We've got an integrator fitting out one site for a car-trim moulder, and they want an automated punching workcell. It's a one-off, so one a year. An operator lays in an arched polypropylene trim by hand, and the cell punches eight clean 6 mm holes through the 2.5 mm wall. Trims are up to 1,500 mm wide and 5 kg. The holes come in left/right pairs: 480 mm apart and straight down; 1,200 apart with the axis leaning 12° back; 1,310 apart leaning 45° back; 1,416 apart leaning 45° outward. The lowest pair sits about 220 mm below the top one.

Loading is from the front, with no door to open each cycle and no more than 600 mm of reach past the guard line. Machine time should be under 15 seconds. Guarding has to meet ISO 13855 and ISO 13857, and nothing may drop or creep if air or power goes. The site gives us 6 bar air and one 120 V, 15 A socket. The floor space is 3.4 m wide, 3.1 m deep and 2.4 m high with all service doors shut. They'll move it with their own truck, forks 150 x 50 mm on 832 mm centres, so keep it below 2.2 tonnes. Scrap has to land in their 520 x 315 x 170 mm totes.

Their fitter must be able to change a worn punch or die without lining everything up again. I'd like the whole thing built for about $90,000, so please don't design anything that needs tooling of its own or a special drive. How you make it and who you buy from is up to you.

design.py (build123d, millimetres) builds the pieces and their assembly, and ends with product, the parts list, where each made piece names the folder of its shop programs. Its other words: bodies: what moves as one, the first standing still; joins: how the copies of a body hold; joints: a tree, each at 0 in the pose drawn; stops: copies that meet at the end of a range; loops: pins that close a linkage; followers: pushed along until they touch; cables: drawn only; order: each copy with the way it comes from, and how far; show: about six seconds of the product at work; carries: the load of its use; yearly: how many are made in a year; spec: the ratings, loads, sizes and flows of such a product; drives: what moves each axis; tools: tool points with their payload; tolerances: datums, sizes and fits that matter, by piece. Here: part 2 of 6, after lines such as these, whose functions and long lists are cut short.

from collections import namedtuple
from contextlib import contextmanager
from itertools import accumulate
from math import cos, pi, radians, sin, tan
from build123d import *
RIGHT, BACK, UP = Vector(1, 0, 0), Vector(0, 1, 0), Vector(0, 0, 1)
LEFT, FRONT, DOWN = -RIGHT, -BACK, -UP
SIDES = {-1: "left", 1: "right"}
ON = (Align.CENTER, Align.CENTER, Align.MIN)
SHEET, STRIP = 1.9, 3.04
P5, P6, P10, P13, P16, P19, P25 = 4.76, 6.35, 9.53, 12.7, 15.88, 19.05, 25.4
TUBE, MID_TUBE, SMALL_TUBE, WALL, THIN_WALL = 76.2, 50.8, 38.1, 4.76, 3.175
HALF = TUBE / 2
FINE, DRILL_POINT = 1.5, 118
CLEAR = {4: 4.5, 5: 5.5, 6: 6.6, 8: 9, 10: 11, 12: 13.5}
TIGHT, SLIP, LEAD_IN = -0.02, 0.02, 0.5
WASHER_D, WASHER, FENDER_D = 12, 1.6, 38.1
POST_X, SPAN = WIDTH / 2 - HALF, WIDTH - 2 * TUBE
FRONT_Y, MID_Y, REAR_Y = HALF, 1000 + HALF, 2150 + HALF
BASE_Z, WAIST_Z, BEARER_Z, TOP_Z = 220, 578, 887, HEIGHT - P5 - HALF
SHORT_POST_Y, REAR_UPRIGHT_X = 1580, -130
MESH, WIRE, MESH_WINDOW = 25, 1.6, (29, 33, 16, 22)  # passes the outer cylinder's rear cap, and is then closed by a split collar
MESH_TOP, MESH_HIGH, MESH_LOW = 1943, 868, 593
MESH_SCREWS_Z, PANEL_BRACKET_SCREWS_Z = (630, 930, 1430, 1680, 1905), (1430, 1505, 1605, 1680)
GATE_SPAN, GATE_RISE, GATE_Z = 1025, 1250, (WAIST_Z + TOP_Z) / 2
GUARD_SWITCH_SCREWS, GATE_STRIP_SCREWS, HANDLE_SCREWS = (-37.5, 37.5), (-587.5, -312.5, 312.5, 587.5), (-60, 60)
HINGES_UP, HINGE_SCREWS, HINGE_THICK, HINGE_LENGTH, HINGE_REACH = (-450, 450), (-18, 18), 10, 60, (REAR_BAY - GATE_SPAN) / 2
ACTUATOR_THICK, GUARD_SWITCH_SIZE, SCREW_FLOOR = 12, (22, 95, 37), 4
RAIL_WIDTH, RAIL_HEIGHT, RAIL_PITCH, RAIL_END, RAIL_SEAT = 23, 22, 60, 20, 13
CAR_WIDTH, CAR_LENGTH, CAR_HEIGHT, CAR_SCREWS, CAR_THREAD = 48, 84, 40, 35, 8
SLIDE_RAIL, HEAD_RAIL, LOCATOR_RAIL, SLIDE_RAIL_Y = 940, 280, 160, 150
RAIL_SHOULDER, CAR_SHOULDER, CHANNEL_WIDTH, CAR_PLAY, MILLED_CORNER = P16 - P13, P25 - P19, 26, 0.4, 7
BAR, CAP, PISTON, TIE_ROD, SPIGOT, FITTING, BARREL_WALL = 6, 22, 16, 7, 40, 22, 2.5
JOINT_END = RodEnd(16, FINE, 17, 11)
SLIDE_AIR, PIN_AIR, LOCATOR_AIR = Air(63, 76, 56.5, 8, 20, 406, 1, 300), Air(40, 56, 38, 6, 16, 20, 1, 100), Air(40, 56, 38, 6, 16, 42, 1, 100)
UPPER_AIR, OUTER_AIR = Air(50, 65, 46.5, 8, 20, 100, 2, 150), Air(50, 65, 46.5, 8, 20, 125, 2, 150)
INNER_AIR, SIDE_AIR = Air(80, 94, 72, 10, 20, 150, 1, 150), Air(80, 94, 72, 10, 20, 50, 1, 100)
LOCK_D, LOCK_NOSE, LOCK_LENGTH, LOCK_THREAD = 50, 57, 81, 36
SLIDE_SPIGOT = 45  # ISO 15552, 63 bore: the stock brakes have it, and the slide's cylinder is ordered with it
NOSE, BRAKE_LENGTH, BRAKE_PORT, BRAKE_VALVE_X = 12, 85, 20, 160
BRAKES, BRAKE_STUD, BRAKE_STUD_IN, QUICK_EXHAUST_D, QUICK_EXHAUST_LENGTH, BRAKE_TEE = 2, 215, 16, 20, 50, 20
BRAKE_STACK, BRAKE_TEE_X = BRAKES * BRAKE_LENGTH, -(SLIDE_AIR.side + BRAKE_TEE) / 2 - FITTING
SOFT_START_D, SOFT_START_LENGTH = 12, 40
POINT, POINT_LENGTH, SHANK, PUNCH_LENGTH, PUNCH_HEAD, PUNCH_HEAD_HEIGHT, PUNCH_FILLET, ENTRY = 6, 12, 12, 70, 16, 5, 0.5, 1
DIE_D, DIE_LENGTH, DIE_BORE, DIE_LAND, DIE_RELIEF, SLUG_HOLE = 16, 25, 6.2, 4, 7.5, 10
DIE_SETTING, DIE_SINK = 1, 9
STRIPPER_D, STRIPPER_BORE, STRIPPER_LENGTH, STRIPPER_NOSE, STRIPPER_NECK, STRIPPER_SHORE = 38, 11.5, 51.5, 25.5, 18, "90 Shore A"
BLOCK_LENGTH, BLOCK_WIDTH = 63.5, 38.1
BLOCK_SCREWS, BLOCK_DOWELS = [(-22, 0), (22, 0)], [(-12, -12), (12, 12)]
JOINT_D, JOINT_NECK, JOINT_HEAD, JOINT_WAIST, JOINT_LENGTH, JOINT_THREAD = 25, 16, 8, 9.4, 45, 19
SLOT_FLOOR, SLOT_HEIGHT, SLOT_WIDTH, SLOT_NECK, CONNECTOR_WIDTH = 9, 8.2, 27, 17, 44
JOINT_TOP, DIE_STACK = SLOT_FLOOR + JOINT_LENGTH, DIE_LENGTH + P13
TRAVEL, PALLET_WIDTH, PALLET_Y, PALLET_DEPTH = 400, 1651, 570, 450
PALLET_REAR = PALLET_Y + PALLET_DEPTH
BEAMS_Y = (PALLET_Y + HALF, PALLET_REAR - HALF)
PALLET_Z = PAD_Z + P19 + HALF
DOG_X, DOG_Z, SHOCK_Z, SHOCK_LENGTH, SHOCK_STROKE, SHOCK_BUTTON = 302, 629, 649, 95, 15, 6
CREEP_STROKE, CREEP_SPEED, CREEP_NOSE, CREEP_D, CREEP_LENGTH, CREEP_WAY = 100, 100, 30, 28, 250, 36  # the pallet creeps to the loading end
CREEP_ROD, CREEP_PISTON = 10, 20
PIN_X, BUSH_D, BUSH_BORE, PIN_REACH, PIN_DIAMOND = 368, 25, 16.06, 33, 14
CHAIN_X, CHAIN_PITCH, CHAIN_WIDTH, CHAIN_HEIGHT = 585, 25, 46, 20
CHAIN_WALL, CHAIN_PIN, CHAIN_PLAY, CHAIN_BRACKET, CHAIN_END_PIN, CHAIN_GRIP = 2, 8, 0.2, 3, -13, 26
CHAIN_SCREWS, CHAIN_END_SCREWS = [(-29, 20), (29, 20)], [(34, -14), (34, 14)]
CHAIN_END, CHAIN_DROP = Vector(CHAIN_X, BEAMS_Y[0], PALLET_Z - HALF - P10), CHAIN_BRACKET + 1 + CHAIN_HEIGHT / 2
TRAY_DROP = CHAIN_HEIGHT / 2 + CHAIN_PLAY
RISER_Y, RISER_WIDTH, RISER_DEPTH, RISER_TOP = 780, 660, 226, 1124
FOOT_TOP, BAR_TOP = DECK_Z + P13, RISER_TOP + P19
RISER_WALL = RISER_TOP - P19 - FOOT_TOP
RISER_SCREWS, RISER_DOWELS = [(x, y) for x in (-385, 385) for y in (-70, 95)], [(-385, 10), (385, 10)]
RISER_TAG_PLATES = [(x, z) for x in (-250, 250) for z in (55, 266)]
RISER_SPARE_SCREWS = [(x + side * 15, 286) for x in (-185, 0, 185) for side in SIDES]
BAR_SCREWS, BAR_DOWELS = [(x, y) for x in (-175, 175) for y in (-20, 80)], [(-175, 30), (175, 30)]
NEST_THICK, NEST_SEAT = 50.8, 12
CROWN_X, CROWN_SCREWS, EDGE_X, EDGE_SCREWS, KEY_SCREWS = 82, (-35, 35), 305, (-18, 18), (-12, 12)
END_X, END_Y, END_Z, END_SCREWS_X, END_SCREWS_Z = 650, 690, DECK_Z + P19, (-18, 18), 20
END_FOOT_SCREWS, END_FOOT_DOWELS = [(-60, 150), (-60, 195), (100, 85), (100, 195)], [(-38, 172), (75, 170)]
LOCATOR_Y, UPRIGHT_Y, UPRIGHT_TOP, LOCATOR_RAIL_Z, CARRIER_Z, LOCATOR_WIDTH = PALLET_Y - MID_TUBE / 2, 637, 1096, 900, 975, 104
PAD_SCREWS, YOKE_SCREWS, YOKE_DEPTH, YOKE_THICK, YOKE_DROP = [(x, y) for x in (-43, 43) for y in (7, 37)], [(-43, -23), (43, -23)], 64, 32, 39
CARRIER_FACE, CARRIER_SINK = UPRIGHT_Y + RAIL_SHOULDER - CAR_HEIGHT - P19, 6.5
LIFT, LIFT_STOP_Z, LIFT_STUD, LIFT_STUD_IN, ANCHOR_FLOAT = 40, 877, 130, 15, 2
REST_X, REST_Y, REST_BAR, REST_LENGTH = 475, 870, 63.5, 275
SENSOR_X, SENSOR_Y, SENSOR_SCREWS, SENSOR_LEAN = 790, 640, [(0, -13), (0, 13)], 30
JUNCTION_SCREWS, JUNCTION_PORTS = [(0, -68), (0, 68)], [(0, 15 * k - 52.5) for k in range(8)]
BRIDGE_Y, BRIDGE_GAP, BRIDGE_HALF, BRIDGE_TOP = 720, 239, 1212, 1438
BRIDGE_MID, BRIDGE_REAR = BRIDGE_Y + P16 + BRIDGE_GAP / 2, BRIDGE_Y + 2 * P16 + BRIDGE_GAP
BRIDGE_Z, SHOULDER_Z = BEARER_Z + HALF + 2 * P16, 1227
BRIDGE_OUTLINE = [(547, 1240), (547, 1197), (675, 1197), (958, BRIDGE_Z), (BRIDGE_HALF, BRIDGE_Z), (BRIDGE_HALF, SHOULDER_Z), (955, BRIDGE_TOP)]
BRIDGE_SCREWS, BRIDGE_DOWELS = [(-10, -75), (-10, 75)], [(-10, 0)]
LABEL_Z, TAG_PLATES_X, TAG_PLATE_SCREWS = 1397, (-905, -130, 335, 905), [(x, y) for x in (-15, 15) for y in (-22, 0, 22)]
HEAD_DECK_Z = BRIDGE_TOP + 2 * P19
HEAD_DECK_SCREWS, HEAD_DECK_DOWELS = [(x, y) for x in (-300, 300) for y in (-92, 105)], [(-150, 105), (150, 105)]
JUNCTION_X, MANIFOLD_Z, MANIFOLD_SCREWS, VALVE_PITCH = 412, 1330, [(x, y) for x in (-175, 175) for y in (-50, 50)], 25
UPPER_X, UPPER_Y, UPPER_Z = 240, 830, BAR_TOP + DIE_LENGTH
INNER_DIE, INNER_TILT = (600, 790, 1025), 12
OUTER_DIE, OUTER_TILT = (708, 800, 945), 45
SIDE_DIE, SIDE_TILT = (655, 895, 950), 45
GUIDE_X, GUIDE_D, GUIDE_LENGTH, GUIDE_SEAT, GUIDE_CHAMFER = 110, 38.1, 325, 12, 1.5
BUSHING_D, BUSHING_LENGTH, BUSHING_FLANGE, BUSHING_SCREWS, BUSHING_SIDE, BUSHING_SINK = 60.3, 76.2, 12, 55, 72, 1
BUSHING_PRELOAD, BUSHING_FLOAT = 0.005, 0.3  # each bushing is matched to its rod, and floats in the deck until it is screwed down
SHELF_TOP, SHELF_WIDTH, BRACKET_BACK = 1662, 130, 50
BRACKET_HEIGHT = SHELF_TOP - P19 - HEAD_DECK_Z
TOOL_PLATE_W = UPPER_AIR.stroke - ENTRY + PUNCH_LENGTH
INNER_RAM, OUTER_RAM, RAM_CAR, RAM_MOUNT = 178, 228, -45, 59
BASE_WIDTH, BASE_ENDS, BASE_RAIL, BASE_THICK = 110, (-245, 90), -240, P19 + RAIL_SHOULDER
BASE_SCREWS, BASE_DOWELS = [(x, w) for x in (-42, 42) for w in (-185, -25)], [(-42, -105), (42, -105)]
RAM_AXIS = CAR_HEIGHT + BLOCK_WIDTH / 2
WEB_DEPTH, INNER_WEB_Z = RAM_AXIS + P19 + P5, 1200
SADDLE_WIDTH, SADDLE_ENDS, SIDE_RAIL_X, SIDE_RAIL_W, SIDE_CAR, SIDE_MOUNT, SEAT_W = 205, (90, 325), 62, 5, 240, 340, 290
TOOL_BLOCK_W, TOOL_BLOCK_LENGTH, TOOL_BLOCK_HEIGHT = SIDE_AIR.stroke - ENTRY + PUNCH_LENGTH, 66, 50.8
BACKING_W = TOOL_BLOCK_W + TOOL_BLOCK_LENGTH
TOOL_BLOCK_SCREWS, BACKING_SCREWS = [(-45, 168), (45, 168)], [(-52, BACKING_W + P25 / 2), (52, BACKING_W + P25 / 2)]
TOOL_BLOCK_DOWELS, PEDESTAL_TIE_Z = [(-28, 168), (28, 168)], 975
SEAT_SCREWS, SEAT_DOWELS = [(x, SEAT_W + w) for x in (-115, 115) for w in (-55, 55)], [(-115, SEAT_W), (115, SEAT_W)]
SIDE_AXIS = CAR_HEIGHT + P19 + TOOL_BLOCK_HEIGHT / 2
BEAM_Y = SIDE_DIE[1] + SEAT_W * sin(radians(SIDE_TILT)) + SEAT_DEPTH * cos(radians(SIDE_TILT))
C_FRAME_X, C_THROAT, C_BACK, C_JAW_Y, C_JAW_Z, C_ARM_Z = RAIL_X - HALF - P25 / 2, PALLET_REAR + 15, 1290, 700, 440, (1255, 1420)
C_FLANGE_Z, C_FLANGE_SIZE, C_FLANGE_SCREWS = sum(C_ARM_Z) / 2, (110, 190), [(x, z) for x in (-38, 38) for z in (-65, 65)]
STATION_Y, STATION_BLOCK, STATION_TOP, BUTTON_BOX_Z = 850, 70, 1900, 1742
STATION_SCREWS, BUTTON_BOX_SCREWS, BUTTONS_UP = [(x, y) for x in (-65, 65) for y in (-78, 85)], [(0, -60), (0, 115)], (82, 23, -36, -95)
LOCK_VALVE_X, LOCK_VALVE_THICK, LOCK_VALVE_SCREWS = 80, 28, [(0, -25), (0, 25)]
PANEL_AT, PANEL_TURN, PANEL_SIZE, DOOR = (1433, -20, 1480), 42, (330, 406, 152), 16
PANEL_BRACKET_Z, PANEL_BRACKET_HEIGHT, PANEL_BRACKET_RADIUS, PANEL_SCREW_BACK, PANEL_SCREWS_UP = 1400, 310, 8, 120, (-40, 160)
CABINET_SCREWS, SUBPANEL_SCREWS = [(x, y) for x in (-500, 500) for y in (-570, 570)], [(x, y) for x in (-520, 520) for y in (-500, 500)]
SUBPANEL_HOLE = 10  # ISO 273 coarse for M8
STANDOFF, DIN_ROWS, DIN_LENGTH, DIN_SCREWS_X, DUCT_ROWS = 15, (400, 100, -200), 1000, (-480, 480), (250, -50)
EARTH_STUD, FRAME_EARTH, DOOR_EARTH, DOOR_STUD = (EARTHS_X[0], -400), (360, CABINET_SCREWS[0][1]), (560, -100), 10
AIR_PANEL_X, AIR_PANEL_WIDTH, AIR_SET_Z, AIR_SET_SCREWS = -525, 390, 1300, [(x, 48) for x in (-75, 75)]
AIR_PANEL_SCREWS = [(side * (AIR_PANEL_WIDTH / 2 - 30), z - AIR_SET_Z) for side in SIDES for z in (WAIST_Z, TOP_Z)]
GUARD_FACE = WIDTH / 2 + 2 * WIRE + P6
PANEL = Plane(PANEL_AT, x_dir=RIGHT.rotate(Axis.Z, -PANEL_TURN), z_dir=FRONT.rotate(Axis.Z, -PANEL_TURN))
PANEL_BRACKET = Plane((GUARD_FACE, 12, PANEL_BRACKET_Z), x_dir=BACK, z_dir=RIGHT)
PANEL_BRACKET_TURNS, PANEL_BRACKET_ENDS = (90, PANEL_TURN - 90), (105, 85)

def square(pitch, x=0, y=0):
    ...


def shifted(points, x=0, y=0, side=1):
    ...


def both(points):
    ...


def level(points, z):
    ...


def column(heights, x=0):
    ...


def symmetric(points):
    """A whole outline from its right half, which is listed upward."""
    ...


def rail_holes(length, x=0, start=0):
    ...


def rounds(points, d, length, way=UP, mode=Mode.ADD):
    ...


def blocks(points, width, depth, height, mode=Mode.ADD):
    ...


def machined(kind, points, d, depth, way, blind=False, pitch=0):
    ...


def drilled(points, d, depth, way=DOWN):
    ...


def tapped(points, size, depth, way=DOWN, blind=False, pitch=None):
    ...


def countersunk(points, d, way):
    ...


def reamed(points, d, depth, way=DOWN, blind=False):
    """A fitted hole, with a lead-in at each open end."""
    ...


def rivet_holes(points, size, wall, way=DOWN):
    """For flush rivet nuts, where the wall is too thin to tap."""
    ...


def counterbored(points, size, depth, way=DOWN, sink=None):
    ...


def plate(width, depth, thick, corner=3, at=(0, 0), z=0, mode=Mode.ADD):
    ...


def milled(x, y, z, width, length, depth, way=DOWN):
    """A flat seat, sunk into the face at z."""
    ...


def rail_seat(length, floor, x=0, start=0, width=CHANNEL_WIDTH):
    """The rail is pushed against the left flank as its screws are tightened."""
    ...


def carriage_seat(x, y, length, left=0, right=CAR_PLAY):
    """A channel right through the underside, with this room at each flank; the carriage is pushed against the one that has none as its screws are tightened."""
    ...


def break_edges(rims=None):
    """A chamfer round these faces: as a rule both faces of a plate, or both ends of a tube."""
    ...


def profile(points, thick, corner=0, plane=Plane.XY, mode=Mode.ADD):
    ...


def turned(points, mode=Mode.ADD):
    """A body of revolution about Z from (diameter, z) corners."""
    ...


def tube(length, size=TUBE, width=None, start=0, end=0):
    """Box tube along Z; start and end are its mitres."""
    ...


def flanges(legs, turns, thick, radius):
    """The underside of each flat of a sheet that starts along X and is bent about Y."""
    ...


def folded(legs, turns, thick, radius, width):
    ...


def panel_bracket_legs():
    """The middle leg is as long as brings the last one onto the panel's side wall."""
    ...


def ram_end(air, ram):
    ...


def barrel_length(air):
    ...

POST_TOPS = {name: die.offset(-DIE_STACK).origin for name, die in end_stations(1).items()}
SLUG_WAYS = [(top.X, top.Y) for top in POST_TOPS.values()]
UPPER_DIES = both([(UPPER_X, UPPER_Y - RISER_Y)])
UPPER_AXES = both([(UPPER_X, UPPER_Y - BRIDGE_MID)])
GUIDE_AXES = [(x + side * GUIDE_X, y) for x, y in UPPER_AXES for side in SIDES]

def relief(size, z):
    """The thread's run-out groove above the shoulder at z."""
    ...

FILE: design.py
# ---------------------------------------------------------------- Fixture


def make_riser_base():
    with BuildPart() as part:
        plate(850, 278, P13, 6, at=(0, -14))
        plate(56, 56, P13, 8, at=(0, BEAMS_Y[0] - RISER_Y), mode=Mode.SUBTRACT)  # clears the middle carriage's screws
        break_edges()
        plate(RISER_WIDTH - 50, RISER_DEPTH - 36, P13, 20, mode=Mode.SUBTRACT)
        drilled(level(RISER_SCREWS, P13), CLEAR[10], P13)
        reamed(level(RISER_DOWELS, P13), 8 + SLIP, P13)
    return part.part


def make_riser_front_wall():
    with BuildPart() as part:
        plate(RISER_WIDTH, RISER_WALL, P10, 0, at=(0, RISER_WALL / 2))
        tapped([point for spot in RISER_TAG_PLATES for point in level(shifted(TAG_PLATE_SCREWS, *spot), P10)], 5, P10)
        tapped(level(RISER_SPARE_SCREWS, P10), 5, P10)
    return part.part


def make_riser_rear_wall():
    with BuildPart() as part:
        plate(RISER_WIDTH, RISER_WALL, P10, 0, at=(0, RISER_WALL / 2))
    return part.part


def make_riser_end():
    with BuildPart() as part:
        plate(RISER_DEPTH - 2 * P10, RISER_WALL, P10, 0, at=(0, RISER_WALL / 2))
    return part.part


def make_riser_top():
    with BuildPart() as part:
        plate(RISER_WIDTH + 30, RISER_DEPTH + 24, P19)
        break_edges()
        rounds(level(UPPER_DIES, 0), 24, P19, mode=Mode.SUBTRACT)
        tapped(level(BAR_SCREWS, P19), 8, P19)
        reamed(level(BAR_DOWELS, P19), 8 + TIGHT, P19)
    return part.part


def make_nest_bar():
    with BuildPart() as part:
        plate(670, 140, P19, at=(0, 30))
        break_edges()
        drilled(level(BAR_SCREWS, P19), CLEAR[8], P19)
        drilled(level(UPPER_DIES, P19), SLUG_HOLE, P19)
        reamed(level(BAR_DOWELS, P19), 8 + SLIP, P19)
        tapped([(x - v, y + u, P19) for x, y in UPPER_DIES for u, v in BLOCK_SCREWS], 6, P19)
        reamed([(x - v, y + u, P19) for x, y in UPPER_DIES for u, v in BLOCK_DOWELS], 6 + TIGHT, P19)
        tapped(level(both([(x, 0) for x in (KEY_SCREWS[1], *(CROWN_X + u for u in CROWN_SCREWS), *(EDGE_X + u for u in EDGE_SCREWS))]), P19), 6, P19)
    return part.part


def nest_block(outline, screws):
    """A contoured block, drawn as the operator sees it, with its screws and washers sunk well below the part."""
    profile(outline, NEST_THICK, 3)
    top = max(y for _, y in outline)
    mouths = [(x, top, NEST_THICK / 2) for x in screws]
    drilled(mouths, CLEAR[6], top, FRONT)
    machined("sink", mouths, WASHER_D + 1, top - NEST_SEAT, FRONT)


def make_centre_key():
    with BuildPart() as part:
        nest_block(symmetric([(25, 0), (25, 43)]), KEY_SCREWS)
    return part.part


def make_crown_nest():
    with BuildPart() as part:
        nest_block([(-55, 0), (55, 0), (55, 38), (-55, 44)], CROWN_SCREWS)
    return part.part


def make_edge_nest():
    with BuildPart() as part:
        nest_block([(-30, 0), (30, 0), (30, 20), (-30, 25)], EDGE_SCREWS)
    return part.part


def make_end_nest_foot():
    with BuildPart() as part:
        profile([(-52, -10), (120, -10), (120, 215), (-82, 215), (-82, 61), (-52, 61)], P19, 5)
        break_edges()
        rounds(level(shifted(SLUG_WAYS, -END_X, -END_Y), 0), 40, P19, mode=Mode.SUBTRACT)
        drilled(level(END_FOOT_SCREWS, P19), CLEAR[8], P19)
        reamed(level(END_FOOT_DOWELS, P19), 8 + SLIP, P19)
    return part.part


def make_end_nest_cheek():
    with BuildPart() as part:
        profile([(-32, 0), (32, 0), (32, 64), (54, 107), (0, 152), (-32, 102)], P13)
        drilled([(x, END_SCREWS_Z, P13) for x in END_SCREWS_X], CLEAR[8], P13)
    return part.part


def make_end_nest():
    with BuildPart() as part:
        profile([(-47, 0), (112, 0), (104, 94), (26, 175), (-8, 160), (-47, 104)], NEST_THICK, 6)
        tapped([(x, END_SCREWS_Z, NEST_THICK) for x in END_SCREWS_X], 8, NEST_THICK)
    return part.part


def make_inner_die_post():
    with BuildPart() as part:
        tube(POST_TOPS["Inner"].Z - END_Z, MID_TUBE, end=-INNER_TILT)
    return part.part


def make_outer_die_post():
    with BuildPart() as part:
        tube(POST_TOPS["Outer"].Z - END_Z, MID_TUBE, end=-OUTER_TILT)
    return part.part


def make_side_die_post():
    with BuildPart() as part:
        tube(POST_TOPS["Side"].Z - END_Z, MID_TUBE, end=-SIDE_TILT)
    return part.part


def make_die_seat():
    with BuildPart() as part:
        plate(82, 60, P13)
        drilled([(0, 0, P13)], SLUG_HOLE, P13)
        tapped(level(BLOCK_SCREWS, P13), 6, P13)
        reamed(level(BLOCK_DOWELS, P13), 6 + TIGHT, P13)
    return part.part


def make_rest_post():
    with BuildPart() as part:
        Box(REST_BAR, REST_BAR, REST_LENGTH, align=ON)
        tapped([(0, 0, 0)], 12, 24, UP, blind=True)
        tapped([(0, 0, REST_LENGTH)], 12, 24, blind=True)
    return part.part


KNOB_D, KNOB_LENGTH, KNOB_NOSE = 46, 72, 20
GAUGE_PIN = [(6, 0), (13, 14), (13, 30), (24, 30), (24, 38), (16, 38), (16, 120), (10, 120), (10, 134), (8, 135)]


def make_rest_knob():
    with BuildPart() as part:
        Cylinder(KNOB_D / 2, KNOB_LENGTH, align=ON)
        fillet(part.edges().sort_by(Axis.Z)[-1], KNOB_NOSE)
        tapped([(0, 0, 0)], 12, 28, UP, blind=True)
    return part.part


def make_gauge_pin():
    with BuildPart() as part:
        turned([(0, 0), *GAUGE_PIN, (0, GAUGE_PIN[-1][1])])
        relief(10, GAUGE_PIN[-3][1])
        drilled([(8, 0, 50)], 5, 16, LEFT)  # for a tommy bar
    return part.part


def make_locator_upright():
    with BuildPart() as part:
        height = UPRIGHT_TOP - FOOT_TOP
        plate(90, height, P19, 0, at=(0, height / 2))
        fillet(part.edges().filter_by(Axis.Z).group_by(Axis.Y)[-1], 16)
        floor, start = P19 - RAIL_SHOULDER, LOCATOR_RAIL_Z - FOOT_TOP
        rail_seat(LOCATOR_RAIL, floor, start=start)
        tapped(level(rail_holes(LOCATOR_RAIL, start=start), floor), 6, floor)
        tapped([(0, height, P19 / 2)], 10, 19, FRONT, blind=True)
    return part.part


def make_lift_stop():
    with BuildPart() as part:
        reach = UPRIGHT_Y - CARRIER_FACE - P19 / 2
        plate(40, reach + 12, P13, 0, at=(0, (reach - 12) / 2))
        drilled([(0, 0, P13)], CLEAR[8], P13)
    return part.part


def make_locator_carrier():
    with BuildPart() as part:
        plate(LOCATOR_WIDTH, 104, P19, at=(0, 52 - YOKE_DROP))
        counterbored(level(square(CAR_SCREWS), P19), 6, P19, sink=CARRIER_SINK)
        tapped(level(PAD_SCREWS + YOKE_SCREWS, P19), 6, P19)
        tapped([(0, -YOKE_DROP, P19 / 2)], 8, LIFT_STUD_IN + 2, BACK, blind=True)
    return part.part


def make_locator_yoke():
    with BuildPart() as part:
        front = CARRIER_FACE - YOKE_DEPTH - LOCATOR_Y
        plate(LOCATOR_WIDTH, YOKE_DEPTH, YOKE_THICK, at=(0, front + YOKE_DEPTH / 2))
        counterbored(level(square(LOCATOR_AIR.pattern), YOKE_THICK), 6, YOKE_THICK)
        drilled([(x, front, y + YOKE_DROP) for x, y in YOKE_SCREWS], CLEAR[6], YOKE_DEPTH, BACK)
    return part.part


def make_locator_pad():
    with BuildPart() as part:
        half, foot = LOCATOR_WIDTH / 2, YOKE_THICK - YOKE_DROP
        profile([(-half, foot), (half, foot), (half, 72), (-half, 86)], NEST_THICK, 5)
        drilled(level(PAD_SCREWS, NEST_THICK), CLEAR[6], NEST_THICK)
    return part.part


def make_sensor_pad():
    with BuildPart() as part:
        plate(56, 60, P16)
        drilled(level(SENSOR_SCREWS, P16), CLEAR[4], P16)
    return part.part


# ---------------------------------------------------------------- Bridge

def bridge_plate():
    profile(symmetric(shifted(BRIDGE_OUTLINE, y=-BRIDGE_TOP)), P16)
    break_edges()


def make_bridge_front_plate():
    with BuildPart() as part:
        bridge_plate()
        tapped([point for x in TAG_PLATES_X for point in level(shifted(TAG_PLATE_SCREWS, x, LABEL_Z - BRIDGE_TOP), P16)], 5, P16)
    return part.part


def make_bridge_rear_plate():
    with BuildPart() as part:
        bridge_plate()
        tapped(level(shifted(MANIFOLD_SCREWS, y=MANIFOLD_Z - BRIDGE_TOP), P16), 6, P16)
        tapped(level(both(shifted(C_FLANGE_SCREWS, C_FRAME_X, C_FLANGE_Z - BRIDGE_TOP)), P16), 12, P16)
    return part.part


def make_tag_plate():
    with BuildPart() as part:
        plate(52, 64, STRIP)
        rounds(level(TAG_PLATE_SCREWS, 0), CLEAR[5], STRIP, mode=Mode.SUBTRACT)
    return part.part


def make_bridge_pad():
    with BuildPart() as part:
        plate(56, 270, P16)
        tapped(level(BRIDGE_SCREWS, P16), 12, P16)
        reamed(level(BRIDGE_DOWELS, P16), 8 + TIGHT, P16)
    return part.part


def make_bridge_foot():
    with BuildPart() as part:
        plate(206, BRIDGE_GAP + 2 * P16 + 12, P16, at=(-66, 0))
        break_edges()
        drilled(level(BRIDGE_SCREWS, P16), CLEAR[12], P16)
        reamed(level(BRIDGE_DOWELS, P16), 8 + SLIP, P16)
    return part.part


def make_bridge_end_plate():
    with BuildPart() as part:
        plate(BRIDGE_GAP, SHOULDER_Z - BRIDGE_Z, P10, 0)
    return part.part


def make_bridge_top_plate():
    with BuildPart() as part:
        plate(1030, BRIDGE_GAP + 2 * P16 + 8, P19)
        break_edges()
        rounds(level(UPPER_AXES, 0), 84, P19, mode=Mode.SUBTRACT)
        rounds(level(GUIDE_AXES, 0), 64, P19, mode=Mode.SUBTRACT)
        tapped(level(HEAD_DECK_SCREWS, P19), 10, P19)
        reamed(level(HEAD_DECK_DOWELS, P19), 8 + TIGHT, P19)
    return part.part


def make_inner_web():
    with BuildPart() as part:
        plate(BRIDGE_GAP, BRIDGE_TOP - INNER_WEB_Z, P13, 0, at=(0, (INNER_WEB_Z - BRIDGE_TOP) / 2))
        die = Vector(INNER_DIE[1] - BRIDGE_MID, INNER_DIE[2] - BRIDGE_TOP, P13)
        leaning = lambda points: [die + Vector(x, w + ram_end(INNER_AIR, INNER_RAM)).rotate(Axis.Z, -INNER_TILT) for x, w in points]
        tapped(leaning(BASE_SCREWS), 10, P13)
        reamed(leaning(BASE_DOWELS), 8 + TIGHT, P13)
    return part.part


def make_outer_web():
    with BuildPart() as part:
        plate(BRIDGE_GAP, 270, P13, 0, at=(BRIDGE_MID - OUTER_DIE[1], -85))
        tapped(level(BASE_SCREWS, P13), 10, P13)
        reamed(level(BASE_DOWELS, P13), 8 + TIGHT, P13)
    return part.part


# ---------------------------------------------------------------- Upper heads


def make_head_deck():
    with BuildPart() as part:
        plate(876, 236, P19, at=(0, 8))
        break_edges()
        rounds(level(UPPER_AXES, 0), 84, P19, mode=Mode.SUBTRACT)
        floor = P19 - BUSHING_SINK
        for x, y in GUIDE_AXES:
            milled(x, y, P19, BUSHING_SIDE + 2, BUSHING_SIDE + 2, BUSHING_SINK)
        machined("bore", level(GUIDE_AXES, floor), BUSHING_D + BUSHING_FLOAT, floor, DOWN)
        countersunk(level(GUIDE_AXES, floor), BUSHING_D + BUSHING_FLOAT, DOWN)
        drilled(level(HEAD_DECK_SCREWS, P19), CLEAR[10], P19)
        reamed(level(HEAD_DECK_DOWELS, P19), 8 + SLIP, P19)
        tapped([point for axis in GUIDE_AXES for point in level(square(BUSHING_SCREWS, *axis), floor)], 6, floor)
        tapped(level(shifted(STATION_SCREWS, y=STATION_Y - BRIDGE_MID), P19), 8, P19)
        tapped(level(both(shifted(JUNCTION_SCREWS, JUNCTION_X)), P19), 4, 12, blind=True)
    return part.part


def make_bracket_back():
    with BuildPart() as part:
        plate(SHELF_WIDTH - 16, BRACKET_HEIGHT, P19, 0, at=(0, BRACKET_HEIGHT / 2))
    return part.part


def make_bracket_gusset():
    with BuildPart() as part:
        profile([(0, 0), (72, 0), (72, 15), (12, BRACKET_HEIGHT - 10), (0, BRACKET_HEIGHT - 10)], P13)
    return part.part


def make_bracket_shelf():
    with BuildPart() as part:
        plate(SHELF_WIDTH, 120, P19, 6, at=(0, 18))
        rounds([(0, 0, 0)], LOCK_D + 0.5, P19, mode=Mode.SUBTRACT)
        drilled(level(square(UPPER_AIR.pattern), P19), CLEAR[UPPER_AIR.screw], P19)
    return part.part

def make_tool_plate():
    with BuildPart() as part:
        plate(2 * GUIDE_X + 60, 76, P25, 10)
        drilled(level(both([(GUIDE_X, 0)]), P25), CLEAR[12], P25)
        machined("pocket", level(both([(GUIDE_X, 0)]), P25), GUIDE_D + SLIP, GUIDE_SEAT, DOWN)
        countersunk(level(both([(GUIDE_X, 0)]), P25), GUIDE_D, DOWN)
        tapped(level(BLOCK_SCREWS + [(y, x) for x, y in BLOCK_SCREWS], P25), 6, P25)
        reamed(level(BLOCK_DOWELS, P25), 6 + TIGHT, P25)
    return part.part


def make_guide_rod():
    with BuildPart() as part:
        Cylinder(GUIDE_D / 2, GUIDE_LENGTH, align=ON)  # its ends are faced square within 0.005
        chamfer(part.edges().filter_by(GeomType.CIRCLE), GUIDE_CHAMFER)  # leads it through the bushing's seals
        tapped([(0, 0, 0)], 12, 24, UP, blind=True)
        tapped([(0, 0, GUIDE_LENGTH)], 12, 24, blind=True)
    return part.part


def make_guide_collar():
    with BuildPart() as part:
        Cylinder(30, P13, align=ON)
        Hole(CLEAR[12] / 2)
    return part.part


# ---------------------------------------------------------------- Angled heads and side units

def cylinder_mount(air, height):
    """Stands on a head's base, with the cylinder's axis at that height."""
    top = air.side / 2 + 3
    profile(symmetric([(50, RAIL_SHOULDER - height), (50, top - 8), (42, top)]), P19)
    rounds([(0, 0, 0)], SPIGOT + 0.5, P19, mode=Mode.SUBTRACT)
    drilled(level(square(air.pattern), P19), CLEAR[air.screw], P19)


def tool_face(y, z, way):
    """Screw and dowel holes for a punch retainer, in a block's end."""
    tapped([(-u, y, z + v) for u, v in BLOCK_SCREWS], 6, 11, way, blind=True)
    reamed([(-u, y, z + v) for u, v in BLOCK_DOWELS], 6 + TIGHT, 10, way, blind=True)


def ram(length):
    """Cylinder, ram and punch lie in one line, so that the carriage bears only the ram's weight."""
    plate(BLOCK_LENGTH, length, BLOCK_WIDTH + CAR_SHOULDER, 2, at=(0, -length / 2), z=-CAR_SHOULDER)
    carriage_seat(0, -length / 2, length)
    drilled(level(square(CAR_SCREWS, y=RAM_CAR), BLOCK_WIDTH), CLEAR[6], BLOCK_WIDTH)
    tapped([(x, 0, BLOCK_WIDTH / 2) for x, _ in BLOCK_SCREWS], 6, 12, FRONT, blind=True)
    tool_face(-length, BLOCK_WIDTH / 2, BACK)


def make_head_base():
    with BuildPart() as part:
        plate(BASE_WIDTH, BASE_ENDS[1] - BASE_ENDS[0], BASE_THICK, at=(0, sum(BASE_ENDS) / 2))
        break_edges()
        rail_seat(HEAD_RAIL, P19, start=BASE_RAIL)
        drilled(level(BASE_SCREWS, BASE_THICK), CLEAR[10], BASE_THICK)
        reamed(level(BASE_DOWELS, BASE_THICK), 8 + SLIP, BASE_THICK)
        tapped(level(rail_holes(HEAD_RAIL, start=BASE_RAIL), P19), 6, P19)
    return part.part


def make_head_shim():
    with BuildPart() as part:
        plate(BASE_WIDTH, 200, P5, at=(0, BASE_DOWELS[0][1]))  # ground to fit: it takes up what welding has moved the web
        rounds(level(BASE_SCREWS + BASE_DOWELS, 0), 12, P5, mode=Mode.SUBTRACT)
    return part.part


def make_inner_mount():
    with BuildPart() as part:
        cylinder_mount(INNER_AIR, RAM_AXIS)
    return part.part


def make_outer_mount():
    with BuildPart() as part:
        cylinder_mount(OUTER_AIR, RAM_AXIS)
    return part.part


def make_side_mount():
    with BuildPart() as part:
        cylinder_mount(SIDE_AIR, SIDE_AXIS)
    return part.part


def make_inner_ram():
    with BuildPart() as part:
        ram(INNER_RAM)
    return part.part


def make_outer_ram():
    with BuildPart() as part:
        ram(OUTER_RAM)
    return part.part


def make_side_base():
    with BuildPart() as part:
        profile(symmetric([(80, 0), (80, 190), (130, 215), (130, SIDE_MOUNT + 32)]), BASE_THICK, 5)
        for side in SIDES:
            rail_seat(HEAD_RAIL, P19, side * SIDE_RAIL_X, SIDE_RAIL_W)
        drilled(level(SEAT_SCREWS, BASE_THICK), CLEAR[10], BASE_THICK)
        reamed(level(SEAT_DOWELS, BASE_THICK), 8 + SLIP, BASE_THICK)
        tapped(level(both(rail_holes(HEAD_RAIL, SIDE_RAIL_X, SIDE_RAIL_W)), P19), 6, P19)
    return part.part


def make_side_shim():
    with BuildPart() as part:
        plate(260, 150, P5, 6, at=(0, SEAT_W))
        rounds(level(SEAT_SCREWS + SEAT_DOWELS, 0), 12, P5, mode=Mode.SUBTRACT)
    return part.part


def make_side_saddle():
    with BuildPart() as part:
        middle, length = sum(SADDLE_ENDS) / 2, SADDLE_ENDS[1] - SADDLE_ENDS[0]
        plate(SADDLE_WIDTH, length, P19 + CAR_SHOULDER, 14, at=(0, middle), z=-CAR_SHOULDER)
        carriage_seat(-SIDE_RAIL_X, middle, length)
        carriage_seat(SIDE_RAIL_X, middle, length, left=0.5, right=0.5)
        drilled(level(both(square(CAR_SCREWS, SIDE_RAIL_X, SIDE_CAR)), P19), CLEAR[6], P19)
        tapped(level(TOOL_BLOCK_SCREWS + BACKING_SCREWS, P19), 8, P19)
        reamed(level(TOOL_BLOCK_DOWELS, P19), 8 + TIGHT, P19 + CAR_SHOULDER)
    return part.part


def make_side_tool_block():
    with BuildPart() as part:
        profile(symmetric([(35, TOOL_BLOCK_W), (65, TOOL_BLOCK_W + 32), (65, BACKING_W)]), TOOL_BLOCK_HEIGHT, 4)
        drilled(level(TOOL_BLOCK_SCREWS, TOOL_BLOCK_HEIGHT), CLEAR[8], TOOL_BLOCK_HEIGHT)
        reamed(level(TOOL_BLOCK_DOWELS, 0), 8 + SLIP, 14, UP, blind=True)
        tool_face(TOOL_BLOCK_W, TOOL_BLOCK_HEIGHT / 2, BACK)
    return part.part


def make_backing_bar():
    with BuildPart() as part:
        plate(136, P25, TOOL_BLOCK_HEIGHT, 8, at=(0, BACKING_W + P25 / 2))
        drilled(level(BACKING_SCREWS, TOOL_BLOCK_HEIGHT), CLEAR[8], TOOL_BLOCK_HEIGHT)
        tapped([(x, BACKING_W + P25, TOOL_BLOCK_HEIGHT / 2) for x, _ in BLOCK_SCREWS], 6, 12, FRONT, blind=True)
    return part.part


# ---------------------------------------------------------------- Tooling

PUNCH = [(POINT, 0), (POINT, POINT_LENGTH), (SHANK + 0.02, POINT_LENGTH + 8), (SHANK + 0.02, PUNCH_LENGTH - PUNCH_HEAD_HEIGHT),
         (PUNCH_HEAD, PUNCH_LENGTH - PUNCH_HEAD_HEIGHT), (PUNCH_HEAD, PUNCH_LENGTH)]
DIE = [(DIE_D - 0.8, 0), (DIE_D + 0.03, 1.5), (DIE_D + 0.03, DIE_LENGTH)]
STRIPPER = [(STRIPPER_D - 3, 0), (STRIPPER_D, 1.5), (STRIPPER_D, STRIPPER_NOSE), (STRIPPER_NECK, STRIPPER_NOSE), (STRIPPER_NECK, STRIPPER_LENGTH)]
JOINT = [(JOINT_D, 0), (JOINT_D, JOINT_LENGTH - 1), (JOINT_D - 2, JOINT_LENGTH)]


def make_punch():
    with BuildPart() as part:
        turned([(0, 0), *PUNCH, (0, PUNCH_LENGTH)])
        fillet(part.edges().filter_by(GeomType.CIRCLE).group_by(Axis.Z)[-2].sort_by(SortBy.RADIUS)[0], PUNCH_FILLET)
    return part.part


def make_die_button():
    with BuildPart() as part:
        land = DIE_LENGTH - DIE_LAND
        turned([(DIE_RELIEF, 0), *DIE, (DIE_BORE, DIE_LENGTH), (DIE_BORE, land + 0.4), (DIE_RELIEF, land)])
    return part.part


def make_stripper():
    with BuildPart() as part:
        # The neck is the spring: at 20 MPa it gives 100 N/mm, and 410 N when it is squeezed 4 mm at the end of the stroke
        turned([(STRIPPER_BORE, 0), *STRIPPER, (STRIPPER_BORE, STRIPPER_LENGTH)])
    return part.part


def make_punch_retainer():
    with BuildPart() as part:
        plate(BLOCK_LENGTH, BLOCK_WIDTH, P19, 2)
        reamed([(0, 0, P19 - PUNCH_HEAD_HEIGHT)], SHANK, P19 - PUNCH_HEAD_HEIGHT)
        machined("sink", [(0, 0, P19)], PUNCH_HEAD + 0.5, PUNCH_HEAD_HEIGHT, DOWN)
        reamed(level(BLOCK_DOWELS, P19), 6 + SLIP, P19)
        counterbored(level(BLOCK_SCREWS, 0), 6, P19, UP)
    return part.part


def make_die_holder():
    with BuildPart() as part:
        plate(BLOCK_LENGTH, BLOCK_WIDTH, P19, 2)
        reamed([(0, 0, P19)], DIE_D, P19)
        reamed(level(BLOCK_DOWELS, P19), 6 + SLIP, P19)
        drilled(level(BLOCK_SCREWS, P19), 6 + 2 * DIE_SETTING, P19)
        machined("sink", level(BLOCK_SCREWS, P19), WASHER_D + 2 * DIE_SETTING, DIE_SINK, DOWN)
    return part.part


def make_connecting_block():
    with BuildPart() as part:
        plate(BLOCK_LENGTH, CONNECTOR_WIDTH, P25, 2)
        blocks([(0, 0, SLOT_FLOOR)], SLOT_NECK, CONNECTOR_WIDTH, P25, Mode.SUBTRACT)
        blocks([(0, 0, SLOT_FLOOR)], SLOT_WIDTH, CONNECTOR_WIDTH, SLOT_HEIGHT, Mode.SUBTRACT)
        drilled(level(BLOCK_SCREWS, P25), CLEAR[6], P25)
    return part.part


def make_floating_joint():
    with BuildPart() as part:
        turned([(0, 0), *JOINT, (0, JOINT_LENGTH)])
        turned([(JOINT_NECK, JOINT_HEAD), (JOINT_D, JOINT_HEAD), (JOINT_D, JOINT_HEAD + JOINT_WAIST), (JOINT_NECK, JOINT_HEAD + JOINT_WAIST)], Mode.SUBTRACT)
        tapped([(0, 0, JOINT_LENGTH)], 16, JOINT_THREAD, blind=True, pitch=FINE)
        drilled([(JOINT_NECK / 2, 0, JOINT_HEAD + JOINT_WAIST / 2)], 6, JOINT_NECK, LEFT)  # for a tommy bar
    return part.part


# ---------------------------------------------------------------- Carriers of the controls


def make_station_base():
    with BuildPart() as part:
        plate(184, 210, P19, 30, at=(0, 3))
        drilled(level(STATION_SCREWS, P19), CLEAR[8], P19)
    return part.part


def make_station_block():
    with BuildPart() as part:
        tube(STATION_BLOCK, width=127)
    return part.part


def make_station_block_lid():
    with BuildPart() as part:
        plate(127, TUBE, P6, 2 * WALL)
    return part.part


def make_station_column():
    with BuildPart() as part:
        tube(STATION_TOP - HEAD_DECK_Z - P19 - STATION_BLOCK - P6 - STRIP, MID_TUBE)
    return part.part


def make_station_plate():
    with BuildPart() as part:
        profile(symmetric([(96, -97), (96, 100), (70, 100), (70, STATION_TOP - BUTTON_BOX_Z)]), P10, 4)
        tapped(level(BUTTON_BOX_SCREWS, P10), 5, P10)
        tapped(level(both(shifted(LOCK_VALVE_SCREWS, LOCK_VALVE_X)), P10), 4, P10)
    return part.part


def panel_screws(out):
    return [PANEL.from_local_coords((-PANEL_SIZE[0] / 2 - out, up, -PANEL_SCREW_BACK)) for up in PANEL_SCREWS_UP]


def make_panel_bracket():
    with BuildPart() as part:
        folded(panel_bracket_legs(), PANEL_BRACKET_TURNS, P6, PANEL_BRACKET_RADIUS, PANEL_BRACKET_HEIGHT)
        break_edges(part.faces().filter_by(Axis.Y) + part.faces().filter_by(lambda face: abs(face.area - P6 * PANEL_BRACKET_HEIGHT) < 1))
        drilled([PANEL_BRACKET.to_local_coords(Vector(GUARD_FACE + P6, FRONT_Y, z)) for z in PANEL_BRACKET_SCREWS_Z], CLEAR[6], P6)
        last = flanges(panel_bracket_legs(), PANEL_BRACKET_TURNS, P6, PANEL_BRACKET_RADIUS)[-1]
        drilled([PANEL_BRACKET.to_local_coords(point) for point in panel_screws(P6)], CLEAR[8], P6, last.z_dir)
    return part.part


def make_air_panel():
    with BuildPart() as part:
        plate(AIR_PANEL_WIDTH, TOP_Z - WAIST_Z + 40, P6, 8, at=(0, (TOP_Z + WAIST_Z) / 2 - AIR_SET_Z))
        break_edges()
        rounds(level(AIR_PANEL_SCREWS, 0), 7, P6, mode=Mode.SUBTRACT)
        tapped(level(AIR_SET_SCREWS, P6), 6, P6)
    return part.part


def make_subpanel():
    with BuildPart() as part:
        plate(1090, 1050, STRIP, 8)
        rounds(level(SUBPANEL_SCREWS, 0), SUBPANEL_HOLE, STRIP, mode=Mode.SUBTRACT)
        rivet_holes([(x, y, STRIP) for x in DIN_SCREWS_X for y in DIN_ROWS + DUCT_ROWS], 5, STRIP)
        tapped(level([EARTH_STUD], STRIP), 5, STRIP)
    return part.part


# ---------------------------------------------------------------- Bought: guides and cylinders

def rail_section(play=0):
    half = RAIL_WIDTH / 2 + play
    return symmetric([(half, 0), (half, 8 + play), (half - 3, 11), (half - 3, 14), (half, 17 - play), (half, RAIL_HEIGHT + play)])


def rail(length):
    profile(rail_section(), length, plane=Plane.XZ.offset(-length))
    rounds(level(rail_holes(length), 0), 7, RAIL_HEIGHT, mode=Mode.SUBTRACT)
    rounds(level(rail_holes(length), RAIL_SEAT), 11, RAIL_HEIGHT, mode=Mode.SUBTRACT)


def make_slide_rail():
    with BuildPart() as part:
        rail(SLIDE_RAIL)
    return part.part


def make_head_rail():
    with BuildPart() as part:
        rail(HEAD_RAIL)
    return part.part


def make_locator_rail():
    with BuildPart() as part:
        rail(LOCATOR_RAIL)
    return part.part


def make_carriage():
    with BuildPart() as part:
        blocks([(0, 0, 5.5)], CAR_WIDTH, 58, CAR_HEIGHT - 5.5)
        blocks([(0, 0, 6)], CAR_WIDTH - 2, CAR_LENGTH, CAR_HEIGHT - 8)  # ball returns and wipers
        profile(rail_section(0.03), CAR_LENGTH, plane=Plane.XZ.offset(-CAR_LENGTH / 2), mode=Mode.SUBTRACT)
        rounds(level(square(CAR_SCREWS), CAR_HEIGHT), 6, CAR_THREAD, DOWN, Mode.SUBTRACT)
    return part.part


def cylinder(air, spigot=SPIGOT, nose=NOSE):
    """Tie-rod cylinder with its mounting face on z = 0 and a flow control in each end cap."""
    stage, length = air.stroke + PISTON + CAP, barrel_length(air)
    for k in range(air.stages + 1):
        plate(air.side, air.side, CAP, 5, z=k * stage)
    rounds([(0, 0, 0)], air.bore + 2 * BARREL_WALL, length)
    rounds(level(square(air.pattern), 0), TIE_ROD, length)
    rounds([(0, air.side / 2, z) for z in (CAP / 2, length - CAP / 2)], 15, FITTING, BACK)
    if spigot:
        rounds([(0, 0, 0)], spigot, nose, DOWN)
    rounds([(0, 0, CAP + k * stage) for k in range(air.stages)], air.bore, stage - CAP, mode=Mode.SUBTRACT)
    rounds([(0, 0, -nose)], air.rod + 0.08, nose + length - CAP, mode=Mode.SUBTRACT)
    rounds(level(square(air.pattern), 0), air.screw, 18, UP, Mode.SUBTRACT)
    rounds(level(square(air.pattern), length), air.screw, 18, DOWN, Mode.SUBTRACT)


def check_valve(air, z):
    """Piloted check valve in the port at z, with the button that bleeds it"""
    blocks([(0, air.side / 2 + 7, z - 9)], 24, 14, 18)
    rounds([(12, air.side / 2 + 7, z)], 7, 5, RIGHT)


def head_cylinder(air):
    """Only the rod end is checked, so no trapped air drives the punch; a sprung bolt in the rear cap locks the raised piston when the air is off"""
    cylinder(air)
    check_valve(air, CAP / 2)
    rounds([(19, air.side / 2, barrel_length(air) - CAP / 2)], 16, 12, BACK)


def piston_rod(air, reach, end=JOINT_END):
    """Pistons and rod, drawn in; what the rod screws into begins at reach before the mounting face."""
    shoulder = reach - (end.free if end else 0)
    seats = [CAP + air.stroke + k * (air.stroke + PISTON + CAP) for k in range(air.stages)]
    rounds([(0, 0, -shoulder)], air.rod, shoulder + seats[-1])
    rounds([(0, 0, z) for z in seats], air.bore - 1, PISTON)
    rounds([(0, 0, z + up) for z in seats for up in (2, PISTON - 5)], air.bore - 0.08, 3)  # seals, either side of the magnet
    if end:
        rounds([(0, 0, -shoulder)], end.size, end.free + end.engaged, DOWN)


SLIDE_IDLE = (SLIDE_AIR.stroke - TRAVEL) / 2
REACH = {"Slide": BEAM_Y - HALF + BRAKE_STACK - PALLET_REAR - P19 - JOINT_TOP - SLIDE_IDLE,
         "Locator": CARRIER_Z - YOKE_DROP - barrel_length(LOCATOR_AIR) - PALLET_Z - HALF,
         "Upper": SHELF_TOP - UPPER_Z - TOOL_PLATE_W - P25 - JOINT_TOP,
         "Inner": RAM_MOUNT + P19 - JOINT_TOP, "Outer": RAM_MOUNT + P19 - JOINT_TOP,
         "Side": SIDE_MOUNT + P19 - BACKING_W - P25 - JOINT_TOP}


def make_slide_cylinder():
    """It starts with both ends vented, so a soft-start valve in each port meters the air in, and opens fully only above 3 bar"""
    with BuildPart() as part:
        cylinder(SLIDE_AIR, SLIDE_SPIGOT)
        ports = (CAP / 2, barrel_length(SLIDE_AIR) - CAP / 2)
        rounds([(-SOFT_START_LENGTH / 2, (SLIDE_AIR.side + FITTING) / 2, z) for z in ports], SOFT_START_D, SOFT_START_LENGTH, RIGHT)
    return part.part


def make_slide_piston_rod():
    with BuildPart() as part:
        piston_rod(SLIDE_AIR, REACH["Slide"])
    return part.part


def make_slide_brake():
    """Two are stacked on the rod. Each vents at its own port, through a quick exhaust valve with a silencer; a tee leads the air on, and its spare mouths are plugged"""
    with BuildPart() as part:
        plate(SLIDE_AIR.side, SLIDE_AIR.side, BRAKE_LENGTH, 5)  # ISO 15552 pattern and spigot, 63 bore
        rounds([(0, 0, 0)], SLIDE_SPIGOT, NOSE, DOWN)
        rounds([(-SLIDE_AIR.side / 2, 0, BRAKE_PORT)], 15, FITTING + BRAKE_TEE, LEFT)
        rounds([(-(SLIDE_AIR.side + FITTING) / 2, QUICK_EXHAUST_D / 2, BRAKE_PORT)], QUICK_EXHAUST_D, QUICK_EXHAUST_LENGTH, FRONT)
        rounds([(BRAKE_TEE_X, 0, BRAKE_PORT - BRAKE_TEE / 2)], 12, BRAKE_TEE)
        rounds([(0, 0, BRAKE_LENGTH)], SLIDE_SPIGOT + 0.1, NOSE + 1, DOWN, Mode.SUBTRACT)
        rounds([(0, 0, -NOSE)], SLIDE_AIR.rod + 0.1, NOSE + BRAKE_LENGTH, mode=Mode.SUBTRACT)
        rounds(level(square(SLIDE_AIR.pattern), 0), CLEAR[SLIDE_AIR.screw], BRAKE_LENGTH, mode=Mode.SUBTRACT)
    return part.part


def make_shot_pin_cylinder():
    with BuildPart() as part:
        cylinder(PIN_AIR, spigot=0)
    return part.part


def make_shot_pin_piston_rod():
    with BuildPart() as part:
        piston_rod(PIN_AIR, PIN_REACH, None)
        chamfer(part.edges().sort_by(Axis.Z)[0], 3)
        for side in SIDES:  # a diamond tip: it bears along the travel only, and leaves the pins' spacing free
            profile(shifted([(1, -9), (9, -9), (9, 9), (1, 9), (6.5, 0)], side=side), PIN_DIAMOND, plane=Plane.XY.offset(-PIN_REACH), mode=Mode.SUBTRACT)
    return part.part


def make_locator_cylinder():
    with BuildPart() as part:
        cylinder(LOCATOR_AIR, spigot=35, nose=20)
        check_valve(LOCATOR_AIR, barrel_length(LOCATOR_AIR) - CAP / 2)
    return part.part


def make_locator_piston_rod():
    with BuildPart() as part:
        piston_rod(LOCATOR_AIR, REACH["Locator"])
    return part.part


def make_upper_cylinder():
    with BuildPart() as part:
        cylinder(UPPER_AIR, LOCK_D, LOCK_NOSE)
        rounds([(0, 0, -LOCK_NOSE)], LOCK_THREAD, 18, mode=Mode.SUBTRACT)
    return part.part


def make_upper_piston_rod():
    with BuildPart() as part:
        piston_rod(UPPER_AIR, REACH["Upper"])
    return part.part


def make_rod_lock():
    with BuildPart() as part:
        Cylinder(LOCK_D / 2, LOCK_LENGTH, align=ON)
        chamfer(part.edges().sort_by(Axis.Z)[0], 3)
        rounds([(0, 0, LOCK_LENGTH)], LOCK_THREAD, 15)
        Hole(UPPER_AIR.rod / 2 + 0.05)
    return part.part


def make_inner_cylinder():
    with BuildPart() as part:
        head_cylinder(INNER_AIR)
    return part.part


def make_inner_piston_rod():
    with BuildPart() as part:
        piston_rod(INNER_AIR, REACH["Inner"])
    return part.part


def make_outer_cylinder():
    with BuildPart() as part:
        head_cylinder(OUTER_AIR)
    return part.part


def make_outer_piston_rod():
    with BuildPart() as part:
        piston_rod(OUTER_AIR, REACH["Outer"])
    return part.part


def make_side_cylinder():
    with BuildPart() as part:
        head_cylinder(SIDE_AIR)
    return part.part


def make_side_piston_rod():
    with BuildPart() as part:
        piston_rod(SIDE_AIR, REACH["Side"])
    return part.part


def make_reed_switch():
    with BuildPart() as part:
        blocks([(0, 6, -7)], 12, 12, 14)
        Hole(TIE_ROD / 2)
    return part.part


def make_cylinder_tag():
    with BuildPart() as part:
        plate(62, 100, 1, 5, at=(12, 3), z=14)
        blocks([(0, 35, 0)], 12, 14, 14)
        rounds([(0, 0, 0)], TIE_ROD, 50, BACK, Mode.SUBTRACT)
    return part.part


def make_ball_bushing():
    with BuildPart() as part:
        plate(BUSHING_SIDE, BUSHING_SIDE, BUSHING_FLANGE, 6)
        rounds([(0, 0, BUSHING_FLANGE)], BUSHING_D, BUSHING_LENGTH, DOWN)
        Hole((GUIDE_D - BUSHING_PRELOAD) / 2)
        rounds(level(square(BUSHING_SCREWS), 0), CLEAR[6], BUSHING_FLANGE, mode=Mode.SUBTRACT)
    return part.part


def make_shock_absorber():
    with BuildPart() as part:
        rounds([(0, 0, 0)], 20, SHOCK_LENGTH, DOWN)
        rounds([(0, 0, 0)], 6.1, 10, DOWN, Mode.SUBTRACT)
        rounds([(0, 0, -10)], 12.1, SHOCK_STROKE + 8, DOWN, Mode.SUBTRACT)
    return part.part


def make_shock_plunger():
    with BuildPart() as part:
        rounds([(0, 0, 0)], 16, SHOCK_BUTTON)
        rounds([(0, 0, 0)], 6, 10 + SHOCK_STROKE, DOWN)
        rounds([(0, 0, -10 - SHOCK_STROKE)], 12, 8, DOWN)
    return part.part


def make_speed_control():
    with BuildPart() as part:
        rounds([(0, 0, 0)], 20, CREEP_NOSE, DOWN)
        rounds([(0, 0, -CREEP_NOSE)], CREEP_D, CREEP_LENGTH - CREEP_NOSE, DOWN)
        rounds([(0, 0, 0)], CREEP_ROD + 0.1, CREEP_NOSE + CAP, DOWN, Mode.SUBTRACT)
        rounds([(0, 0, -CREEP_NOSE - CAP)], CREEP_PISTON + 0.1, CREEP_STROKE + PISTON, DOWN, Mode.SUBTRACT)
    return part.part


def make_speed_control_plunger():
    with BuildPart() as part:
        length = CREEP_NOSE + CAP + CREEP_STROKE
        rounds([(0, 0, 0)], 16, SHOCK_BUTTON)
        rounds([(0, 0, 0)], CREEP_ROD, length, DOWN)
        rounds([(0, 0, -length)], CREEP_PISTON, PISTON, DOWN)
    return part.part


CHAIN_INSIDE = CHAIN_WIDTH - 4 * CHAIN_WALL - 2 * CHAIN_PLAY


def chain_cheeks(y, z, reach):
    """A pair of round-ended cheeks about the hinge at (y, z): inner ones with pins if they reach backward, outer ones with eyes if forward."""
    for side in SIDES:
        face = side * (CHAIN_INSIDE / 2 if reach > 0 else CHAIN_WIDTH / 2 - CHAIN_WALL)
        rounds([(face, y, z)], CHAIN_HEIGHT, CHAIN_WALL, RIGHT * side)
        blocks([(face + side * CHAIN_WALL / 2, y + reach / 2, z - CHAIN_HEIGHT / 2)], CHAIN_WALL, abs(reach), CHAIN_HEIGHT)
        if reach > 0:
            rounds([(face, y, z)], CHAIN_PIN, 2 * CHAIN_WALL + CHAIN_PLAY, RIGHT * side)
        else:
            rounds([(face, y, z)], CHAIN_PIN + CHAIN_PLAY, CHAIN_WALL, RIGHT * side, Mode.SUBTRACT)


def strain_relief(y, z, bottom, top):
    blocks([(0, y, bottom)], CHAIN_WIDTH, 8, top - bottom)
    blocks([(0, y, z - 3)], CHAIN_INSIDE, 8, 6, Mode.SUBTRACT)


def make_chain_link():
    with BuildPart() as part:
        lap = CHAIN_PITCH - CHAIN_HEIGHT - 1
        chain_cheeks(0, 0, (CHAIN_PITCH + lap) / 2)
        chain_cheeks(CHAIN_PITCH, 0, -(CHAIN_PITCH + lap) / 2)
        blocks(level(both([((CHAIN_WIDTH + CHAIN_INSIDE) / 4, CHAIN_PITCH / 2)]), -CHAIN_HEIGHT / 2), CHAIN_WALL, lap, CHAIN_HEIGHT)
        blocks([(0, CHAIN_PITCH / 2, z) for z in (-CHAIN_HEIGHT / 2, CHAIN_HEIGHT / 2 - CHAIN_WALL)], CHAIN_INSIDE, 8, CHAIN_WALL)
    return part.part


def make_chain_anchor():
    with BuildPart() as part:
        chain_cheeks(0, 0, -CHAIN_GRIP)
        plate(70, 18, CHAIN_BRACKET, at=(0, -21), z=-TRAY_DROP)
        strain_relief(-CHAIN_GRIP, 0, -TRAY_DROP, CHAIN_HEIGHT / 2)
        rounds([(x, -y, -TRAY_DROP) for x, y in CHAIN_SCREWS], CLEAR[5], CHAIN_BRACKET, mode=Mode.SUBTRACT)
    return part.part


def make_chain_bracket():
    with BuildPart() as part:
        plate(70, 40, CHAIN_BRACKET, at=(9, 0), z=-CHAIN_BRACKET)
        chain_cheeks(CHAIN_END_PIN, -CHAIN_DROP, CHAIN_GRIP)
        strain_relief(CHAIN_END_PIN + CHAIN_GRIP, -CHAIN_DROP, -CHAIN_DROP - CHAIN_HEIGHT / 2, 0)
        rounds(level(CHAIN_END_SCREWS, 0), CLEAR[5], CHAIN_BRACKET, DOWN, Mode.SUBTRACT)
    return part.part


# ---------------------------------------------------------------- Bought: guards, feet and totes

def mesh(span, *windows, drop=MESH_TOP - MESH_LOW):
    """Welded wire, hanging from its top edge, with a cell centred on each post. A window is snipped out between the wires (left, right, top, bottom). Square wire"""
    columns, rows = round(span / MESH) + 1, drop // MESH
    blocks([((k - 0.5) * MESH, -rows * MESH / 2, 0) for k in range(columns + 1)], WIRE, rows * MESH + WIRE, WIRE)
    blocks([((columns - 1) * MESH / 2, -k * MESH, WIRE) for k in range(rows + 1)], columns * MESH + WIRE, WIRE, WIRE)
    for left, right, top, bottom in windows:
        blocks([((left + right - 1) * MESH / 2, -(top + bottom) * MESH / 2, 0)], (right - left) * MESH - WIRE, (bottom - top) * MESH - WIRE, 2 * WIRE, Mode.SUBTRACT)


def make_side_mesh():
    with BuildPart() as part:
        mesh(REAR_Y - FRONT_Y, MESH_WINDOW, (-1, round((MID_Y - FRONT_Y) / MESH), (MESH_TOP - MESH_HIGH) // MESH, MESH_TOP // MESH))
    return part.part


def make_front_mesh():
    with BuildPart() as part:
        mesh(MID_Y - FRONT_Y, MESH_WINDOW, drop=MESH_TOP - MESH_HIGH)
    return part.part


def make_door_mesh():
    with BuildPart() as part:
        mesh(GATE_SPAN, drop=GATE_RISE)
    return part.part


def make_back_mesh():
    with BuildPart() as part:
        mesh(POST_X + REAR_UPRIGHT_X)
    return part.part


def sunk_holes(points, size, height):
    rounds(level(points, 0), CLEAR[size], height, mode=Mode.SUBTRACT)
    rounds(level(points, SCREW_FLOOR), size + 5, height, mode=Mode.SUBTRACT)


def hinge_leaf(side, size, knuckles):
    """The two leaves meet face to face when the door is wide open."""
    plate(30, HINGE_LENGTH, HINGE_THICK, 2, at=(side * 21.5, 0))
    for start, length in knuckles:
        rounds([(0, start, HINGE_THICK)], 12, length, BACK)
        blocks([(side * 5, start + length / 2, 0)], 10, length, HINGE_THICK)
    sunk_holes(column(HINGE_SCREWS, side * HINGE_REACH), size, HINGE_THICK)

def make_post_leaf():
    with BuildPart() as part:
        hinge_leaf(-1, 6, [(-HINGE_LENGTH / 2, HINGE_LENGTH / 4), (HINGE_LENGTH / 4, HINGE_LENGTH / 4)])
        rounds([(0, -HINGE_LENGTH / 2, HINGE_THICK)], 6, HINGE_LENGTH, BACK)
    return part.part


def make_door_leaf():
    with BuildPart() as part:
        hinge_leaf(1, 5, [(-HINGE_LENGTH / 4, HINGE_LENGTH / 2 - 0.2)])
        rounds([(0, -HINGE_LENGTH / 2, HINGE_THICK)], 6.1, HINGE_LENGTH, BACK, Mode.SUBTRACT)
    return part.part


def make_door_handle():
    with BuildPart() as part:
        rounds(level(column(HANDLE_SCREWS), 0), 20, 30)
        plate(22, 2 * HANDLE_SCREWS[1] + 22, 12, 10, z=28)
        sunk_holes(column(HANDLE_SCREWS), 5, 40)
    return part.part


def make_guard_switch():
    with BuildPart() as part:
        plate(*GUARD_SWITCH_SIZE)
        sunk_holes(column(GUARD_SWITCH_SCREWS), 6, GUARD_SWITCH_SIZE[2])
    return part.part


def make_guard_actuator():
    with BuildPart() as part:
        plate(*GUARD_SWITCH_SIZE[:2], ACTUATOR_THICK)
        sunk_holes(column(GUARD_SWITCH_SCREWS), 5, ACTUATOR_THICK)
    return part.part


def make_levelling_foot():
    with BuildPart() as part:
        plate(150, 130, 32, 10, at=(10, 0))
        chamfer(part.edges().group_by(Axis.Z)[-1], 4)
        rounds([(0, 0, 32)], 36, 8)
        rounds([(0, 0, 32)], 20, 110)
        blocks([(0, 0, 142)], 11, 11, 30)  # 15.6 over its corners, to pass the thread's 17.3 core
        rounds([(62, 0, 0)], 14, 32, mode=Mode.SUBTRACT)  # for a floor anchor
    return part.part
